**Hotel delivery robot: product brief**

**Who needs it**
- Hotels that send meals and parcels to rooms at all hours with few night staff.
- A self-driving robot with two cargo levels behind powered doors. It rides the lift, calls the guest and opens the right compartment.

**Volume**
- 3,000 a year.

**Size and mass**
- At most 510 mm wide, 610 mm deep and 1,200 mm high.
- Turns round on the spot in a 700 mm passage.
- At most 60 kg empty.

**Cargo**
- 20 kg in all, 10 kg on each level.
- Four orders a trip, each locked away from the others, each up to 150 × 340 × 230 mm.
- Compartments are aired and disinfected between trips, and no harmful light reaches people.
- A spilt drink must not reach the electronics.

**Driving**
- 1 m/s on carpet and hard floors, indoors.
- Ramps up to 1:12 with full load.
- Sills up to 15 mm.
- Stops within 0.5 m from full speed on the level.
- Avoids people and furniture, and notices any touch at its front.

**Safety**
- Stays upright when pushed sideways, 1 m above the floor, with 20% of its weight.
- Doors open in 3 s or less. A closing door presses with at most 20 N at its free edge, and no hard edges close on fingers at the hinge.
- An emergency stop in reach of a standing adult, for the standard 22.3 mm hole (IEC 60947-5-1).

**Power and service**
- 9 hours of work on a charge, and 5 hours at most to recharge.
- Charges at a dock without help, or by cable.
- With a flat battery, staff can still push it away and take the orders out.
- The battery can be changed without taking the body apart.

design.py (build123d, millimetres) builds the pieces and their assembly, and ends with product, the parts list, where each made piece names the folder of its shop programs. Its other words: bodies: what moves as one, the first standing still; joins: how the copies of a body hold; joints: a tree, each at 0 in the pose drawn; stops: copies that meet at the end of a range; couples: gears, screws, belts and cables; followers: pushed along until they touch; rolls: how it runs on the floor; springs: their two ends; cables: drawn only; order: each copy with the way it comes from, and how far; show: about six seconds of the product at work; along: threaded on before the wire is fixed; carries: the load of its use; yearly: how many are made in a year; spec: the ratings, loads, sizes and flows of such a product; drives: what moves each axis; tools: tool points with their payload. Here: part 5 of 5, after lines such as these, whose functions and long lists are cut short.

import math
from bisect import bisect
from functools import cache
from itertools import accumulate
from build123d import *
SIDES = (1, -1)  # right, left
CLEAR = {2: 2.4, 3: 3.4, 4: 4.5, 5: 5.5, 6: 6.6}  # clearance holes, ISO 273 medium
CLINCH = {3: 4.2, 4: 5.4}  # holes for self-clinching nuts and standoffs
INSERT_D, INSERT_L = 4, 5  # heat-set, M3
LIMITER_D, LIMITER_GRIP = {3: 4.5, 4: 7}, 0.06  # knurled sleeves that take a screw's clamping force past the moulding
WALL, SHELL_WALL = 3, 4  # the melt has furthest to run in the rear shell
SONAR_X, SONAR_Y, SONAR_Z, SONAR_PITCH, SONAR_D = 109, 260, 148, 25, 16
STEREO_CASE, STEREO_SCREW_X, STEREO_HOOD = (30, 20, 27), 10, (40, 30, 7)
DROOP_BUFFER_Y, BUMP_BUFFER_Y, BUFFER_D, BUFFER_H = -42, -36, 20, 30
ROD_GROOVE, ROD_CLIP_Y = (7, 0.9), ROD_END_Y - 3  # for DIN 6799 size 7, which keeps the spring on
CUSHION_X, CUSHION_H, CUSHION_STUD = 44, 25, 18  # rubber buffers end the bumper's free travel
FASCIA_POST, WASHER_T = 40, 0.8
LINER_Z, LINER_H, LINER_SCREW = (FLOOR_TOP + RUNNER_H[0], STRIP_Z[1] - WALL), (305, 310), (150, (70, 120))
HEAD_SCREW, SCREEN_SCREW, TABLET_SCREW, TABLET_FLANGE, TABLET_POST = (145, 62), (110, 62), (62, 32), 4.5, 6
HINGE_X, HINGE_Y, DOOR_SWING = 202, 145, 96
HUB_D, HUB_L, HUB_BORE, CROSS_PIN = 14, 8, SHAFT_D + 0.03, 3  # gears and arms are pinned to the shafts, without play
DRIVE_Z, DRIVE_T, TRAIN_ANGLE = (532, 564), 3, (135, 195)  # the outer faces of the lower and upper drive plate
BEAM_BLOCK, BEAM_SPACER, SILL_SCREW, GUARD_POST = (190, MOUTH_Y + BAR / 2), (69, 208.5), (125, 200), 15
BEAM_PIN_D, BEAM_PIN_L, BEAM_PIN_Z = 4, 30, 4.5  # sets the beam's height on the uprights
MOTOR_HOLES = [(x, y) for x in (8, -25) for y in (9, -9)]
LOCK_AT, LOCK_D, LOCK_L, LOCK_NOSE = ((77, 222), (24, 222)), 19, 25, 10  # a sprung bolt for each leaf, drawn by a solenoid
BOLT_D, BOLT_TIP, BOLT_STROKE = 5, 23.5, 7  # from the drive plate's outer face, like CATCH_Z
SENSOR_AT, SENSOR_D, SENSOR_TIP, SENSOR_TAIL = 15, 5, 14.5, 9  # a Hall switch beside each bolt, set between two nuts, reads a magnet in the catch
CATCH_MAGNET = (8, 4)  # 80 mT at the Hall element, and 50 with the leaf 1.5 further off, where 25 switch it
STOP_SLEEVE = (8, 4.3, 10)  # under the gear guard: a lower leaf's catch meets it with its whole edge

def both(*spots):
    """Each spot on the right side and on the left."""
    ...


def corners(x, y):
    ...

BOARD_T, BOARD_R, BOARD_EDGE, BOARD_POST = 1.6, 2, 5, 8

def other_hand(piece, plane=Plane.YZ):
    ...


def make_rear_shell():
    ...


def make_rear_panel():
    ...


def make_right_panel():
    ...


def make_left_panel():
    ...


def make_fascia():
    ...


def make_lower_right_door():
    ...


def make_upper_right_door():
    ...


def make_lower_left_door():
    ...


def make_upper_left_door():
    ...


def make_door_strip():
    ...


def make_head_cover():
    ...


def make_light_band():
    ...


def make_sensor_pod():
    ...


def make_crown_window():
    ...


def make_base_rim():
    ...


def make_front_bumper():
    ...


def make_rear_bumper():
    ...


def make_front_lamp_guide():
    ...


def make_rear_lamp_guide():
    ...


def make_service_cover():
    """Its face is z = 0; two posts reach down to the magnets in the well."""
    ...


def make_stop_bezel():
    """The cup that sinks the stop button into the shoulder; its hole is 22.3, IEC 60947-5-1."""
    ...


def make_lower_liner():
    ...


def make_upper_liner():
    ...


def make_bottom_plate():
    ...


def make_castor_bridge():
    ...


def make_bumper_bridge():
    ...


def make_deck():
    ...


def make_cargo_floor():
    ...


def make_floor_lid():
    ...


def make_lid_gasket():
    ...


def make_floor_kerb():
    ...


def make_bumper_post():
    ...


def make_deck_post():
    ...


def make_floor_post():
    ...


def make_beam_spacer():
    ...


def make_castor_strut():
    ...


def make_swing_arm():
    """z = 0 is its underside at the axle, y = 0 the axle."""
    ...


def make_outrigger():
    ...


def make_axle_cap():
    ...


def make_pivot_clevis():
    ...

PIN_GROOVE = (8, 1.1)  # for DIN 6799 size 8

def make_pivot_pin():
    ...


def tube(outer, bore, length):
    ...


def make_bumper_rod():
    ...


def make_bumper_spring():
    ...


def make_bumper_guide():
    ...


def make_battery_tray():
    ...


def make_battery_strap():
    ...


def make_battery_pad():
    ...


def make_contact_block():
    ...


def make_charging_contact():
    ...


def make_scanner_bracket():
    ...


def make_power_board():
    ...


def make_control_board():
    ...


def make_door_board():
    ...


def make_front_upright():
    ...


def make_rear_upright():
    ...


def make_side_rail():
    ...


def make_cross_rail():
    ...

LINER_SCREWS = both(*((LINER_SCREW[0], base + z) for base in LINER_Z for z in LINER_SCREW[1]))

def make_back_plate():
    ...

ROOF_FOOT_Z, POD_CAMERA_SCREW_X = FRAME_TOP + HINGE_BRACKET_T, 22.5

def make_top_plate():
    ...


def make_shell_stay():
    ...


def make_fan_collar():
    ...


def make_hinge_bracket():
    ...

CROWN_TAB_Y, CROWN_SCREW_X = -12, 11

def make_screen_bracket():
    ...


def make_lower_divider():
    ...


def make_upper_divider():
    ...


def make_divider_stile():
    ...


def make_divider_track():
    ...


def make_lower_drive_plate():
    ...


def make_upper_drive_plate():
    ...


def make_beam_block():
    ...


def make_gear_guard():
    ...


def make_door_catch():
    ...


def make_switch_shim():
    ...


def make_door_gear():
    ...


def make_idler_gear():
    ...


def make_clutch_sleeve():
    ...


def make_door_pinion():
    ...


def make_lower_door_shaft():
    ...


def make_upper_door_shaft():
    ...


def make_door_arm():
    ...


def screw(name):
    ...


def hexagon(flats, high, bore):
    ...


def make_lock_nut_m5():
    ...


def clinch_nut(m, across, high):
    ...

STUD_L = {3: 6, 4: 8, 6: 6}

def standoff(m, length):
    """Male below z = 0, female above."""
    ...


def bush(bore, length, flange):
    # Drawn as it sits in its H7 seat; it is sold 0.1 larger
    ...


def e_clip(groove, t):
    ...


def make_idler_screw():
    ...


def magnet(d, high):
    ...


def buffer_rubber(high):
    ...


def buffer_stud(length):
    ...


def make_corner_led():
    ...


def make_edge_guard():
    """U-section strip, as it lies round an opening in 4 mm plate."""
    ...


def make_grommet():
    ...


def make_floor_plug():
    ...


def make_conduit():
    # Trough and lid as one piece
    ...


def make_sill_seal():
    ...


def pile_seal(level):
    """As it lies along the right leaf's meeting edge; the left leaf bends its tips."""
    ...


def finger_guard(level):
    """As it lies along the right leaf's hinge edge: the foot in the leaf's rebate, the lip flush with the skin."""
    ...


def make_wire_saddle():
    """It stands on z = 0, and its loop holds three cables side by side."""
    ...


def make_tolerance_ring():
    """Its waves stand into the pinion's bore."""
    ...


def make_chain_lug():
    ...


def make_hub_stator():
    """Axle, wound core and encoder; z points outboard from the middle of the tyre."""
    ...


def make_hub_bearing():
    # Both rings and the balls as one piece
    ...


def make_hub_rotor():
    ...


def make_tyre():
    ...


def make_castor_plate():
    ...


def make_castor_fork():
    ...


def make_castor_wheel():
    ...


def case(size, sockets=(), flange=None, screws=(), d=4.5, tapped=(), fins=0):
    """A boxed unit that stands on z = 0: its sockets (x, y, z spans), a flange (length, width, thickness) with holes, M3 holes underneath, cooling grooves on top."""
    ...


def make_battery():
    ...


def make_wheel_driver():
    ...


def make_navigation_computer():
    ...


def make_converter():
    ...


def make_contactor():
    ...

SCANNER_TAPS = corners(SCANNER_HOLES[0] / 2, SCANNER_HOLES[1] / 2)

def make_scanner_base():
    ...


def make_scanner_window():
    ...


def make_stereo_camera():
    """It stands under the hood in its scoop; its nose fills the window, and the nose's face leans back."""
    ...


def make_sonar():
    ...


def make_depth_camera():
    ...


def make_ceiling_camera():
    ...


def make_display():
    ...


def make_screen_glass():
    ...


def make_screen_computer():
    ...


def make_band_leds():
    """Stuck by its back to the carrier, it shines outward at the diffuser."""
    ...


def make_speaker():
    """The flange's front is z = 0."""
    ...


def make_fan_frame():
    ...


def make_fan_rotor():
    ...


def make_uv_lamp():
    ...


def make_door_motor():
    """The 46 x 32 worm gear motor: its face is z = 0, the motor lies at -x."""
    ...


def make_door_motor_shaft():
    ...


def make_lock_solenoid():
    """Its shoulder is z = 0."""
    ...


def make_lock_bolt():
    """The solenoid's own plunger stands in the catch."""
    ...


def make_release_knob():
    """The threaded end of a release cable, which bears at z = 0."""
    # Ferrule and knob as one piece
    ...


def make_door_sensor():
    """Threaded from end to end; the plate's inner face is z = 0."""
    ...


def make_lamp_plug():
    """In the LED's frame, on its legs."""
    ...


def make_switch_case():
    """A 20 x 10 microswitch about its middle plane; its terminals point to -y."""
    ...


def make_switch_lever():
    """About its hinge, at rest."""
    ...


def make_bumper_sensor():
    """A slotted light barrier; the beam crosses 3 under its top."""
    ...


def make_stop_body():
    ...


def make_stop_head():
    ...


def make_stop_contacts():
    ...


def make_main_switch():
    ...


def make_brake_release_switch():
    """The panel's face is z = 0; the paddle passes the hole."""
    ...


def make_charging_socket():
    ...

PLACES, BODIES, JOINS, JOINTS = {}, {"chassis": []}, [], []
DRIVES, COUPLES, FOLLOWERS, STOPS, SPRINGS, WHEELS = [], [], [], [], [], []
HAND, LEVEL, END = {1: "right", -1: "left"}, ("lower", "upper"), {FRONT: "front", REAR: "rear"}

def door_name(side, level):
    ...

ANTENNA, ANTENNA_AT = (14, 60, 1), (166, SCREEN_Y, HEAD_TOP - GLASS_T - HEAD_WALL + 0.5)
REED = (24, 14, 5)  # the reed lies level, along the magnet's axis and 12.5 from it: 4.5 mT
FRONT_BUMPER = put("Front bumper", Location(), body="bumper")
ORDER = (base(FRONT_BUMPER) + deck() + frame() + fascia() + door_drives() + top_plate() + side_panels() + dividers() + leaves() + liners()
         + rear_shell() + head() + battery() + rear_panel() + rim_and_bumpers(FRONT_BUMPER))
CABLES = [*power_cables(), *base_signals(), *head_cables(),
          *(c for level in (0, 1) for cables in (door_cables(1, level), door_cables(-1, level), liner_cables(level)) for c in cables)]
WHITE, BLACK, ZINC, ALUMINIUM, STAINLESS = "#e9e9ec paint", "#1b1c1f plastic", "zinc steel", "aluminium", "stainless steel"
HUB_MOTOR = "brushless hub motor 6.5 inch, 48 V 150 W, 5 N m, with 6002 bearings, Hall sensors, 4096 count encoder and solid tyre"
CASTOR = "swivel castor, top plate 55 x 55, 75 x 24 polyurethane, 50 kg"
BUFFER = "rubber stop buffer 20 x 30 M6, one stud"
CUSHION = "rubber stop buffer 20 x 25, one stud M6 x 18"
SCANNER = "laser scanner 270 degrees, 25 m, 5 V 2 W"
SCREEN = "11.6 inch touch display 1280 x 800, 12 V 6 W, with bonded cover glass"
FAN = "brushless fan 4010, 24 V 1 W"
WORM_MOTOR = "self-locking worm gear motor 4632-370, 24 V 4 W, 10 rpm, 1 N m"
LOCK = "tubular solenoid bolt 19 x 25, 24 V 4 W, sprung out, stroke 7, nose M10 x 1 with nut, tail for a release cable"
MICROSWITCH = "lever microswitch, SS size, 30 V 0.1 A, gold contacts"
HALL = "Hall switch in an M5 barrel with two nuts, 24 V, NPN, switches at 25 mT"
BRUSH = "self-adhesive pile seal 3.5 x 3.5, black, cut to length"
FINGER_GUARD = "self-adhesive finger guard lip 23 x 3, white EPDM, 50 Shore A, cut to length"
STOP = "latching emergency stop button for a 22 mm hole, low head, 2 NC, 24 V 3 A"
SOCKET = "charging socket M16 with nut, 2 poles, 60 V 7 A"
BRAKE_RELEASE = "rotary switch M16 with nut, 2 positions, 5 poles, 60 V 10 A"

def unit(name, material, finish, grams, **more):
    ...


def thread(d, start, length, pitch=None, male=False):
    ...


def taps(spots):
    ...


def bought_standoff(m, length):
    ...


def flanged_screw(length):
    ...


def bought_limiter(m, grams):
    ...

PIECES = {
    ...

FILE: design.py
    "Screw M5x16": {"bought": "ISO7380 M5x16"},
    "Screw M5x30": {"bought": "ISO7380 M5x30"},
    "Screw M6x16": {"bought": "ISO7380 M6x16"},
    "Screw M8x16": {"bought": "ISO7380 M8x16"},
    "Screw M2x10": {"bought": "ISO4762 M2x10"},
    "Cap screw M6x20": {"bought": "ISO4762 M6x20"},
    "Countersunk screw M3x6": {"bought": "ISO10642 M3x6"},
    "Countersunk screw M3x10": {"bought": "ISO10642 M3x10"},
    "Countersunk screw M5x16": {"bought": "ISO10642 M5x16"},
    "Tapping screw 2.9x8": {"bought": "TAPPING 2.9x8"},
    "Tapping screw 2.9x9.5": {"bought": "TAPPING 2.9x9.5"},
    "Tapping screw 2.9x16": {"bought": "TAPPING 2.9x16"},
    "Tapping screw 3.5x9.5": {"bought": "TAPPING 3.5x9.5"},
    "Tapping screw 3.5x13": {"bought": "TAPPING 3.5x13"},
    "Tapping screw 3.5x16": {"bought": "TAPPING 3.5x16"},
    "Nut M3": {"bought": "ISO4032 M3"},
    "Washer M4": {"bought": "ISO7089 M4"},
    "E-clip": {"bought": "DIN6799 8"},
    "Rod clip": {"bought": "DIN6799 7"},
    "Magnet": {"bought": "MAGNET 6x3"},
    "Catch magnet": {"bought": "MAGNET 8x4"},
    "Corner LED": {"bought": "LED 5", "finish": "blue plastic"},
    "Lock nut M5": {"bought": "ISO7040 M5"},
    "Clinch nut M3": {"bought": "CLINCH M3"},
    "Clinch nut M4": {"bought": "CLINCH M4"},
    "Clinch standoff M3": {"bought": "STANDOFF M3x6"},
    "Insert M3": {"bought": "INSERT M3x5"},
    "Flanged screw M4x8": flanged_screw(8),
    "Flanged screw M4x10": flanged_screw(10),
    "Limiter M3": bought_limiter(3, 0.2),
    "Limiter M4": bought_limiter(4, 0.6),
    "Stop sleeve": unit("round spacer for M4, 8 x 10, plain, aluminium", "aluminium", ALUMINIUM, 1),
    "Tolerance ring": unit("tolerance ring 10 x 12 x 7, slips at 2 N m", "stainless steel 301", STAINLESS, 0.8),
    "Grommet": unit("rubber grommet for a 25 mm hole in 4 mm plate, bore 20", "rubber EPDM", "black rubber", 2),
    "Floor plug": unit("rubber blanking grommet for a 12 mm hole in 4 mm plate", "rubber EPDM", "grey rubber", 0.7),
    "Conduit": unit("self-adhesive flat cable duct 50 x 8 with clip-on lid, cut to length", "pvc", "black plastic", 30),
    "Sill seal": unit("self-adhesive EPDM sponge strip 3 x 3, cut to length", "foam", "dark grey foam", 0.5),
    "Lower door brush": unit(BRUSH + " 318", "pile fabric", "black felt", 1.5),
    "Upper door brush": unit(BRUSH + " 320", "pile fabric", "black felt", 1.5),
    "Lower right finger guard": unit(FINGER_GUARD + " 318, right", "rubber EPDM", "#e9e9ec plastic", 11),
    "Lower left finger guard": unit(FINGER_GUARD + " 318, left", "rubber EPDM", "#e9e9ec plastic", 11),
    "Upper right finger guard": unit(FINGER_GUARD + " 348, right", "rubber EPDM", "#e9e9ec plastic", 11),
    "Upper left finger guard": unit(FINGER_GUARD + " 348, left", "rubber EPDM", "#e9e9ec plastic", 11),
    "Wire saddle": unit("push-mount wire saddle on a 30 mm stalk, for a 4.8 mm hole", "pa6", "white plastic", 1.5),
    "Lock solenoid": unit(LOCK, "zinc steel", ZINC, 42, threads=[thread(LOCK_NOSE, (0, 0, 0), 14, 1, True)]),
    "Lock bolt": unit(LOCK, "hardened steel", "steel", 5.5),
    "Solenoid nut": unit(LOCK, "zinc steel", ZINC, 2, threads=[thread(LOCK_NOSE, (0, 0, 0), 3, 1)]),
    "Release knob": unit("Bowden release cable 2 x 500 with pull knob, M5 ferrule", "brass", "red paint", 12, threads=[thread(5, (0, 0, 0), -10, male=True)]),
    "Door sensor": unit(HALL, "brass", "nickel", 3, threads=[thread(SENSOR_D, (0, 0, -SENSOR_TAIL), SENSOR_TAIL + DRIVE_T + SENSOR_TIP, 0.5, True)]),
    "Sensor nut": unit(HALL, "brass", "nickel", 0.5, threads=[thread(SENSOR_D, (0, 0, 0), 2.5, 0.5)]),
    "Standoff M3x8": bought_standoff(3, BOARD_POST),
    "Standoff M4x15": bought_standoff(4, GUARD_POST),
    "Standoff M4x40": bought_standoff(4, FASCIA_POST),
    "Arm bush": unit("flanged plain bush 10 x 12 x 10, flange 18, plastic", "filled pa6 with solid lubricant", "dark grey plastic", 0.8),
    "Door bush": unit("flanged plain bush 6 x 8 x 4, flange 12, plastic", "filled pa6 with solid lubricant", "dark grey plastic", 0.22),
    "Spring pin": unit("spring pin ISO 8752 3 x 14", "spring steel", "blackened steel", 0.5),
    "Beam pin": unit("spring pin ISO 8752 4 x 30", "spring steel", "blackened steel", 1.8),
    "Idler screw": unit("shoulder screw ISO 7379 6 x 8, M5", "steel", "blackened steel", 6, threads=[thread(5, (0, 0, 0), -9.5, male=True)]),
    "Buffer stud": unit(BUFFER, "zinc steel", ZINC, 6, threads=[thread(6, (0, 0, 0), -STUD_L[6], male=True)]),
    "Buffer rubber": unit(BUFFER, "rubber, 55 shore a", "black rubber", 10),
    "Bumper buffer stud": unit(CUSHION, "zinc steel", ZINC, 8.5, threads=[thread(6, (0, 0, 0), -CUSHION_STUD, male=True)]),
    "Bumper buffer rubber": unit(CUSHION, "rubber, 55 shore a", "black rubber", 8),
    "Edge guard": unit("edge protection strip for 4 mm plate, cut to length", "rubber EPDM", "black rubber", 4),
    "Chain lug": unit("ring terminal M4 of an earthing chain", "brass", "red plastic", 0.5),
    "Lamp plug": unit("2-way socket housing on a lead, 2.54 pitch", "pa6", "black plastic", 0.3),
    "Hub stator": unit(HUB_MOTOR, "steel", "steel", 1250),
    "Hub bearing": unit(HUB_MOTOR, "bearing steel", "steel", 30),
    "Hub rotor": unit(HUB_MOTOR, "aluminium", ALUMINIUM, 1000),
    "Tyre": unit(HUB_MOTOR, "rubber", "black rubber", 390),
    "Castor plate": unit(CASTOR, "zinc steel", ZINC, 95),
    "Castor fork": unit(CASTOR, "zinc steel", ZINC, 115),
    "Castor wheel": unit(CASTOR, "polyurethane on nylon", "dark grey plastic", 70),
    "Battery": unit("lithium-ion battery pack 48 V 12 Ah with protection board and thermistor", "lithium-ion cells", "blue plastic", 4000),
    "Wheel driver": unit("two-channel hub servo driver 48 V, 2 x 15 A peak, CAN, quick-stop and bridge enable inputs", "aluminium", "black paint", 430),
    "Navigation computer": unit("fanless embedded computer 12 V 15 W", "aluminium", ALUMINIUM, 550),
    "Converter 24 V": unit("DC-DC converter 48 V to 24 V 3 A", "aluminium", ALUMINIUM, 190),
    "Converter 12 V": unit("DC-DC converter 48 V to 12 V 6 A", "aluminium", ALUMINIUM, 190),
    "Contactor": unit("DC contactor 60 V 30 A, coil 12 V 2 W", "pbt", "black plastic", 110),
    "Brake relay": unit("force-guided power relay, 4 NC and 1 NO contacts 60 V 20 A, coil 12 V 2 W", "pbt", "black plastic", 90),
    "Scanner base": unit(SCANNER, "aluminium", "light grey paint", 130, threads=taps(SCANNER_TAPS)),
    "Scanner window": unit(SCANNER, "pc", "#2a1a14 plastic", 25),
    "Stereo camera": unit("stereo vision module 5 V 1.5 W, USB", "pc", "#2a1a14 plastic", 25, threads=taps(both((STEREO_SCREW_X, 0)))),
    "Sonar": unit("ultrasonic range sensor 40 kHz 5 V, two 16 mm transducers", "aluminium", "#26221e paint", 9),
    "Sonar sleeve": unit("rubber sleeve for a 16 mm transducer in an 18 mm hole", "rubber", "black rubber", 0.5),
    "Depth camera": unit("depth camera 5 V 2.5 W, USB", "aluminium", "dark grey paint", 72, threads=taps(both((POD_CAMERA_SCREW_X, 0)))),
    "Ceiling camera": unit("infrared camera module 5 V 1 W, USB", "pc", "black plastic", 25, threads=taps(both((CROWN_SCREW_X, 0)))),
    "Display": unit(SCREEN, "glass and steel", "#3a4fc8 plastic", 520, threads=taps(corners(*SCREEN_SCREW))),
    "Screen glass": unit(SCREEN, "glass", "#141416 plastic", 230),
    "Screen computer": unit("Android computer 12 V 8 W with amplifier, Wi-Fi and 4G", "aluminium", "dark grey paint", 190),
    "Antenna": unit("self-adhesive antenna 60 x 14 for Wi-Fi and 4G", "FR4", "black plastic", 2),
    "Band LEDs": unit("self-adhesive LED strip 12 V 3 W", "polyimide", "white plastic", 15),
    "Speaker": unit("loudspeaker, 2 inch, square flange, 4 ohm 5 W", "zinc steel", "black paint", 106),
    "Fan frame": unit(FAN, "pbt, glass-filled", "black plastic", 10),
    "Fan rotor": unit(FAN, "pbt, glass-filled", "dark grey plastic", 6.8),
    "UV lamp": unit("UV-C LED bar 24 V 3 W with quartz guard", "aluminium", ALUMINIUM, 50),
    "Divider sensor": unit("self-adhesive reed sensor 24 x 14 x 5", "abs", "black plastic", 3),
    "Door motor": unit(WORM_MOTOR, "zinc alloy", "zinc alloy", 147, threads=[thread(3, (x, y, 0), -5) for x, y in MOTOR_HOLES]),
    "Door motor shaft": unit(WORM_MOTOR, "steel", "steel", 8.6),
    "Switch case": unit(MICROSWITCH, "pbt", "black plastic", 1.6),
    "Switch lever": unit(MICROSWITCH, "stainless steel 301", STAINLESS, 0.2),
    "Bumper sensor": unit("slotted light barrier 5 V, slot 5, NPN, on while lit", "pc", "black plastic", 1.5),
    "Stop body": unit(STOP, "pa6", "black plastic", 14, threads=[thread(22, (0, 0, -0.5), -12.5, 1.5, True)]),
    "Stop head": unit(STOP, "pa6", "red plastic", 9),
    "Stop nut": unit(STOP, "pa6", "grey plastic", 4, threads=[thread(22, (0, 0, 0), 6, 1.5)]),
    "Stop contacts": unit(STOP, "pa6", "grey plastic", 28),
    "Main switch": unit("snap-in main switch, round rocker, 60 V 6 A DC", "pa6", "black plastic", 5),
    "Charging socket": unit(SOCKET, "zinc alloy", "nickel", 11, threads=[thread(16, (0, 0, 0), -13, 1, True)]),
    "Socket nut": unit(SOCKET, "brass", "nickel", 3, threads=[thread(16, (0, 0, 0), 3, 1)]),
    "Brake release switch": unit(BRAKE_RELEASE, "pa6", "black plastic", 22, threads=[thread(16, (0, 0, -WALL), WALL + 5, 1, True)]),
    "Brake release nut": unit(BRAKE_RELEASE, "brass", "nickel", 3, threads=[thread(16, (0, 0, 0), 3, 1)]),
}


def copies(name, piece):
    return [place * piece for place in PLACES[name]]


if __name__ == "__main__":
    assembly = Compound(children=[
        *copies("Rear shell", make_rear_shell()),  # Rear shell
        *copies("Rear panel", make_rear_panel()),  # Rear panel
        *copies("Right panel", make_right_panel()),  # Right panel
        *copies("Left panel", make_left_panel()),  # Left panel
        *copies("Fascia", make_fascia()),  # Fascia

        *copies("Head cover", make_head_cover()),  # Head cover
        *copies("Lower right door", make_lower_right_door()),  # Lower right door
        *copies("Lower left door", make_lower_left_door()),  # Lower left door
        *copies("Upper right door", make_upper_right_door()),  # Upper right door
        *copies("Upper left door", make_upper_left_door()),  # Upper left door
        *copies("Door strip", make_door_strip()),  # Door strip
        *copies("Light band", make_light_band()),  # Light band
        *copies("Sensor pod", make_sensor_pod()),  # Sensor pod
        *copies("Crown window", make_crown_window()),  # Crown window
        *copies("Base rim", make_base_rim()),  # Base rim
        *copies("Front bumper", make_front_bumper()),  # Front bumper
        *copies("Rear bumper", make_rear_bumper()),  # Rear bumper
        *copies("Front lamp guide", make_front_lamp_guide()),  # Front lamp guide
        *copies("Rear lamp guide", make_rear_lamp_guide()),  # Rear lamp guide
        *copies("Service cover", make_service_cover()),  # Service cover
        *copies("Stop bezel", make_stop_bezel()),  # Stop bezel
        *copies("Lower liner", make_lower_liner()),  # Lower liner
        *copies("Upper liner", make_upper_liner()),  # Upper liner
        *copies("Lower divider", make_lower_divider()),  # Lower divider
        *copies("Upper divider", make_upper_divider()),  # Upper divider
        *copies("Divider stile", make_divider_stile()),  # Divider stile
        *copies("Divider track", make_divider_track()),  # Divider track
        *copies("Bottom plate", make_bottom_plate()),  # Bottom plate
        *copies("Castor bridge", make_castor_bridge()),  # Castor bridge
        *copies("Bumper bridge", make_bumper_bridge()),  # Bumper bridge
        *copies("Deck", make_deck()),  # Deck
        *copies("Cargo floor", make_cargo_floor()),  # Cargo floor
        *copies("Floor lid", make_floor_lid()),  # Floor lid
        *copies("Lid gasket", make_lid_gasket()),  # Lid gasket
        *copies("Floor kerb", make_floor_kerb()),  # Floor kerb
        *copies("Deck post", make_deck_post()),  # Deck post
        *copies("Floor post", make_floor_post()),  # Floor post
        *copies("Castor strut", make_castor_strut()),  # Castor strut
        *copies("Beam spacer", make_beam_spacer()),  # Beam spacer
        *copies("Swing arm", make_swing_arm()),  # Swing arm
        *copies("Axle cap", make_axle_cap()),  # Axle cap
        *copies("Outrigger", make_outrigger()),  # Outrigger
        *copies("Pivot clevis", make_pivot_clevis()),  # Pivot clevis
        *copies("Pivot pin", make_pivot_pin()),  # Pivot pin
        *copies("Bumper rod", make_bumper_rod()),  # Bumper rod
        *copies("Bumper spring", make_bumper_spring()),  # Bumper spring
        *copies("Bumper post", make_bumper_post()),  # Bumper post
        *copies("Bumper guide", make_bumper_guide()),  # Bumper guide
        *copies("Battery tray", make_battery_tray()),  # Battery tray
        *copies("Battery strap", make_battery_strap()),  # Battery strap
        *copies("Battery pad", make_battery_pad()),  # Battery pad
        *copies("Fan collar", make_fan_collar()),  # Fan collar
        *copies("Contact block", make_contact_block()),  # Contact block
        *copies("Charging contact", make_charging_contact()),  # Charging contact
        *copies("Scanner bracket", make_scanner_bracket()),  # Scanner bracket
        *copies("Power board", make_power_board()),  # Power board
        *copies("Control board", make_control_board()),  # Control board
        *copies("Door board", make_door_board()),  # Door board
        *copies("Front upright", make_front_upright()),  # Front upright
        *copies("Rear upright", make_rear_upright()),  # Rear upright
        *copies("Side rail", make_side_rail()),  # Side rail
        *copies("Cross rail", make_cross_rail()),  # Cross rail
        *copies("Back plate", make_back_plate()),  # Back plate
        *copies("Top plate", make_top_plate()),  # Top plate
        *copies("Shell stay", make_shell_stay()),  # Shell stay
        *copies("Hinge bracket", make_hinge_bracket()),  # Hinge bracket
        *copies("Screen bracket", make_screen_bracket()),  # Screen bracket
        *copies("Lower drive plate", make_lower_drive_plate()),  # Lower drive plate
        *copies("Upper drive plate", make_upper_drive_plate()),  # Upper drive plate
        *copies("Beam block", make_beam_block()),  # Beam block
        *copies("Gear guard", make_gear_guard()),  # Gear guard
        *copies("Door gear", make_door_gear()),  # Door gear
        *copies("Idler gear", make_idler_gear()),  # Idler gear
        *copies("Door pinion", make_door_pinion()),  # Door pinion
        *copies("Clutch sleeve", make_clutch_sleeve()),  # Clutch sleeve
        *copies("Lower door shaft", make_lower_door_shaft()),  # Lower door shaft
        *copies("Upper door shaft", make_upper_door_shaft()),  # Upper door shaft
        *copies("Door arm", make_door_arm()),  # Door arm
        *copies("Door catch", make_door_catch()),  # Door catch
        *copies("Switch shim", make_switch_shim()),  # Switch shim
        *copies("Screw M3x6", screw("ISO7380 M3x6")),  # Screw M3x6
        *copies("Screw M3x8", screw("ISO7380 M3x8")),  # Screw M3x8
        *copies("Screw M3x12", screw("ISO7380 M3x12")),  # Screw M3x12
        *copies("Screw M3x25", screw("ISO7380 M3x25")),  # Screw M3x25
        *copies("Screw M4x6", screw("ISO7380 M4x6")),  # Screw M4x6
        *copies("Screw M4x10", screw("ISO7380 M4x10")),  # Screw M4x10
        *copies("Screw M4x16", screw("ISO7380 M4x16")),  # Screw M4x16
        *copies("Screw M4x25", screw("ISO7380 M4x25")),  # Screw M4x25
        *copies("Screw M5x12", screw("ISO7380 M5x12")),  # Screw M5x12
        *copies("Screw M5x16", screw("ISO7380 M5x16")),  # Screw M5x16
        *copies("Screw M5x30", screw("ISO7380 M5x30")),  # Screw M5x30
        *copies("Screw M6x16", screw("ISO7380 M6x16")),  # Screw M6x16
        *copies("Screw M8x16", screw("ISO7380 M8x16")),  # Screw M8x16
        *copies("Screw M2x10", screw("ISO4762 M2x10")),  # Screw M2x10
        *copies("Cap screw M6x20", screw("ISO4762 M6x20")),  # Cap screw M6x20
        *copies("Countersunk screw M3x6", screw("ISO10642 M3x6")),  # Countersunk screw M3x6
        *copies("Countersunk screw M3x10", screw("ISO10642 M3x10")),  # Countersunk screw M3x10
        *copies("Countersunk screw M5x16", screw("ISO10642 M5x16")),  # Countersunk screw M5x16
        *copies("Tapping screw 2.9x8", screw("TAPPING 2.9x8")),  # Tapping screw 2.9x8
        *copies("Tapping screw 2.9x9.5", screw("TAPPING 2.9x9.5")),  # Tapping screw 2.9x9.5
        *copies("Tapping screw 2.9x16", screw("TAPPING 2.9x16")),  # Tapping screw 2.9x16
        *copies("Tapping screw 3.5x9.5", screw("TAPPING 3.5x9.5")),  # Tapping screw 3.5x9.5
        *copies("Tapping screw 3.5x13", screw("TAPPING 3.5x13")),  # Tapping screw 3.5x13
        *copies("Tapping screw 3.5x16", screw("TAPPING 3.5x16")),  # Tapping screw 3.5x16
        *copies("Nut M3", hexagon(5.5, 2.4, 3)),  # Nut M3
        *copies("Washer M4", tube(9, 4.3, WASHER_T)),  # Washer M4
        *copies("E-clip", e_clip(PIN_GROOVE[0], 1)),  # E-clip
        *copies("Rod clip", e_clip(*ROD_GROOVE)),  # Rod clip
        *copies("Magnet", magnet(6, 3)),  # Magnet
        *copies("Catch magnet", magnet(*CATCH_MAGNET)),  # Catch magnet
        *copies("Corner LED", make_corner_led()),  # Corner LED
        *copies("Lock nut M5", make_lock_nut_m5()),  # Lock nut M5
        *copies("Clinch nut M3", clinch_nut(3, 6.3, 1.5)),  # Clinch nut M3
        *copies("Clinch nut M4", clinch_nut(4, 7.9, 2)),  # Clinch nut M4
        *copies("Clinch standoff M3", tube(CLINCH[3], 3, TABLET_POST)),  # Clinch standoff M3
        *copies("Insert M3", tube(INSERT_D, 3, -INSERT_L)),  # Insert M3
        *copies("Flanged screw M4x8", screw("FLANGED M4x8")),  # Flanged screw M4x8
        *copies("Flanged screw M4x10", screw("FLANGED M4x10")),  # Flanged screw M4x10
        *copies("Limiter M3", tube(LIMITER_D[3], CLEAR[3], -WALL)),  # Limiter M3
        *copies("Limiter M4", tube(LIMITER_D[4], CLEAR[4], -WALL)),  # Limiter M4
        *copies("Stop sleeve", tube(*STOP_SLEEVE)),  # Stop sleeve
        *copies("Tolerance ring", make_tolerance_ring()),  # Tolerance ring
        *copies("Grommet", make_grommet()),  # Grommet
        *copies("Floor plug", make_floor_plug()),  # Floor plug
        *copies("Conduit", make_conduit()),  # Conduit
        *copies("Sill seal", make_sill_seal()),  # Sill seal
        *copies("Lower door brush", pile_seal(0)),  # Lower door brush
        *copies("Upper door brush", pile_seal(1)),  # Upper door brush
        *copies("Lower right finger guard", finger_guard(0)),  # Lower right finger guard
        *copies("Lower left finger guard", other_hand(finger_guard(0))),  # Lower left finger guard
        *copies("Upper right finger guard", finger_guard(1)),  # Upper right finger guard
        *copies("Upper left finger guard", other_hand(finger_guard(1))),  # Upper left finger guard
        *copies("Wire saddle", make_wire_saddle()),  # Wire saddle
        *copies("Lock solenoid", make_lock_solenoid()),  # Lock solenoid
        *copies("Lock bolt", make_lock_bolt()),  # Lock bolt
        *copies("Solenoid nut", hexagon(14, 3, LOCK_NOSE)),  # Solenoid nut
        *copies("Release knob", make_release_knob()),  # Release knob
        *copies("Door sensor", make_door_sensor()),  # Door sensor
        *copies("Sensor nut", hexagon(7, 2.5, SENSOR_D)),  # Sensor nut
        *copies("Standoff M3x8", standoff(3, BOARD_POST)),  # Standoff M3x8
        *copies("Standoff M4x15", standoff(4, GUARD_POST)),  # Standoff M4x15
        *copies("Standoff M4x40", standoff(4, FASCIA_POST)),  # Standoff M4x40
        *copies("Arm bush", bush(10, 10, 18)),  # Arm bush
        *copies("Door bush", bush(6, 4, 12)),  # Door bush
        *copies("Spring pin", tube(CROSS_PIN, 1.8, HUB_D)),  # Spring pin
        *copies("Beam pin", tube(BEAM_PIN_D, 2.4, BEAM_PIN_L)),  # Beam pin
        *copies("Idler screw", make_idler_screw()),  # Idler screw
        *copies("Buffer stud", buffer_stud(STUD_L[6])),  # Buffer stud
        *copies("Buffer rubber", buffer_rubber(BUFFER_H)),  # Buffer rubber
        *copies("Bumper buffer stud", buffer_stud(CUSHION_STUD)),  # Bumper buffer stud
        *copies("Bumper buffer rubber", buffer_rubber(CUSHION_H)),  # Bumper buffer rubber
        *copies("Edge guard", make_edge_guard()),  # Edge guard
        *copies("Chain lug", make_chain_lug()),  # Chain lug
        *copies("Lamp plug", make_lamp_plug()),  # Lamp plug
        *copies("Hub stator", make_hub_stator()),  # Hub stator
        *copies("Hub bearing", make_hub_bearing()),  # Hub bearing
        *copies("Hub rotor", make_hub_rotor()),  # Hub rotor
        *copies("Tyre", make_tyre()),  # Tyre
        *copies("Castor plate", make_castor_plate()),  # Castor plate
        *copies("Castor fork", make_castor_fork()),  # Castor fork
        *copies("Castor wheel", make_castor_wheel()),  # Castor wheel
        *copies("Battery", make_battery()),  # Battery
        *copies("Wheel driver", make_wheel_driver()),  # Wheel driver
        *copies("Navigation computer", make_navigation_computer()),  # Navigation computer
        *copies("Converter 24 V", make_converter()),  # Converter 24 V
        *copies("Converter 12 V", make_converter()),  # Converter 12 V
        *copies("Contactor", make_contactor()),  # Contactor
        *copies("Brake relay", make_contactor()),  # Brake relay
        *copies("Scanner base", make_scanner_base()),  # Scanner base
        *copies("Scanner window", make_scanner_window()),  # Scanner window
        *copies("Stereo camera", make_stereo_camera()),  # Stereo camera
        *copies("Sonar", make_sonar()),  # Sonar
        *copies("Sonar sleeve", tube(SONAR_D + 2.4, SONAR_D - 0.5, 7)),  # Sonar sleeve
        *copies("Depth camera", make_depth_camera()),  # Depth camera
        *copies("Ceiling camera", make_ceiling_camera()),  # Ceiling camera
        *copies("Display", make_display()),  # Display
        *copies("Screen glass", make_screen_glass()),  # Screen glass
        *copies("Screen computer", make_screen_computer()),  # Screen computer
        *copies("Antenna", case(ANTENNA)),  # Antenna
        *copies("Band LEDs", make_band_leds()),  # Band LEDs
        *copies("Speaker", make_speaker()),  # Speaker
        *copies("Fan frame", make_fan_frame()),  # Fan frame
        *copies("Fan rotor", make_fan_rotor()),  # Fan rotor
        *copies("UV lamp", make_uv_lamp()),  # UV lamp
        *copies("Divider sensor", case(REED)),  # Divider sensor
        *copies("Door motor", make_door_motor()),  # Door motor
        *copies("Door motor shaft", make_door_motor_shaft()),  # Door motor shaft
        *copies("Switch case", make_switch_case()),  # Switch case
        *copies("Switch lever", make_switch_lever()),  # Switch lever
        *copies("Bumper sensor", make_bumper_sensor()),  # Bumper sensor
        *copies("Stop body", make_stop_body()),  # Stop body
        *copies("Stop head", make_stop_head()),  # Stop head
        *copies("Stop nut", tube(29, 22, 6)),  # Stop nut
        *copies("Stop contacts", make_stop_contacts()),  # Stop contacts
        *copies("Main switch", make_main_switch()),  # Main switch
        *copies("Charging socket", make_charging_socket()),  # Charging socket
        *copies("Socket nut", hexagon(19, 3, 16)),  # Socket nut
        *copies("Brake release switch", make_brake_release_switch()),  # Brake release switch
        *copies("Brake release nut", hexagon(19, 3, 16)),  # Brake release nut
    ])

DOORS = [[door_name(side, level) for side in SIDES] for level in (0, 1)]
BOLTS = [door + " bolt" for pair in DOORS for door in pair]

product = {
    "name": "Hotel delivery robot",
    "yearly": 3000,
    "pieces": PIECES,
    "bodies": BODIES,
    "joins": JOINS,
    "joints": JOINTS,
    "stops": STOPS,
    "couples": COUPLES,
    "followers": FOLLOWERS,
    "springs": SPRINGS,
    "drives": DRIVES,
    "rolls": {"along": [0, 1, 0], "wheels": WHEELS},
    "tools": [{"on": f"{LEVEL[level].title()} liner-1", "at": [0, 0, z + 100], "payload_kg": 10} for level, z in enumerate(LINER_Z)],
    "carries": [{"on": [f"{level.title()} liner-1"], "newtons": 100} for level in LEVEL] + [{"on": ["Door strip-1"], "newtons": 50}],
    # Rails: 48 V (54.6 V full), 30 A peak, from the battery through the power board's 20 A fuse; charged at 3 A from the dock's contacts or the socket, each behind a diode.
    #   48 V drive rail, 2 x 15 A peak: through the contactor to the wheel driver, 2 x 2.5 mm2 on XT30 plugs; precharged through 47 ohm, and read back, before the contactor closes.
    #   48 V, 3 A: through the main switch to both converters.
    #   12 V, 6 A: left converter to the control board, which feeds both computers, the band's LEDs and the coils of contactor and brake relay, and makes 5 V 0.5 A and 3.3 V.
    #   24 V, 3 A: right converter to the door board, which makes 3.3 V. 5 V on USB from the navigation computer.
    # Hub motors, Hall sensors and encoders: the wheel driver's two channels, a 6 mm hybrid cable through each axle; the driver hangs on the control board's CAN.
    # Brake relay: a 6-core cable to the driver's phase terminals. With its coil dead (stop, switch off, fuse, flat battery) it shorts both motors, and on 1:12 the robot only creeps.
    #   Its NO contact feeds the contactor's coil and the driver's bridge enable, so both come on only once the short is open; they go off 0.2 s before the relay drops.
    # Brake release: an 8-core cable from the relay to the switch behind the service cover, which opens the short and that feed, with or without power, so that staff can push the robot.
    # Stop button: a 4-core cable to the control board. One contact carries RUN: without it the wheel driver brakes at 1.5 m/s2 with 4.2 N m a wheel at most (0.33 m from 1 m/s;
    #   0.6 m laden down 1:12, with the rear castors still down), and 1 s later a timer of plain parts drops bridge, contactor and brake relay (stop category 1). The other contact carries the enable line of the door drivers.
    # Door motors: four DRV8870 on the door board, limited to 0.22 A (1.3 N m), two 0.5 mm2 wires each. Limit switches, Hall switch and lock: the same plug.
    #   The board reads each motor's current, and turns a leaf back that asks over 0.4 N m on its way.
    #   The limit switch slows the leaf, the motor runs it on against its stop, and the bolt drops once the Hall switch sees the catch.
    # Locks, fans and UV lamps: MOSFETs on the door board, a pair each; a Hall switch that doesn't see its catch holds the lamp's gate low. Divider sensors: its inputs, a pair each.
    # Scanner, both stereo cameras, depth camera and ceiling camera: USB to the navigation computer, which has Ethernet to the screen computer.
    # Sonars, the bumper's light barriers and corner LEDs: the control board. Display, speakers and antennas: the screen computer.
    "cables": CABLES,
    "order": ORDER,
    "show": [{"move": {"roll": 400}, "seconds": 1.5},
             {"move": dict.fromkeys(BOLTS, BOLT_STROKE), "seconds": 0.2},
             {"move": dict.fromkeys(DOORS[1], DOOR_SWING), "seconds": 2},
             {"move": dict.fromkeys(DOORS[0], DOOR_SWING) | dict.fromkeys(DOORS[1], 0), "seconds": 2},
             {"move": dict.fromkeys(DOORS[0], 0), "seconds": 2},
             {"move": dict.fromkeys(BOLTS, 0), "seconds": 0.2},
             {"move": {"roll": 0}, "seconds": 1.5}],
    "spec": {"size": [459, 549, 1081], "grams": 48000, "volts": 48, "watts": 55, "run_hours": 9},
}
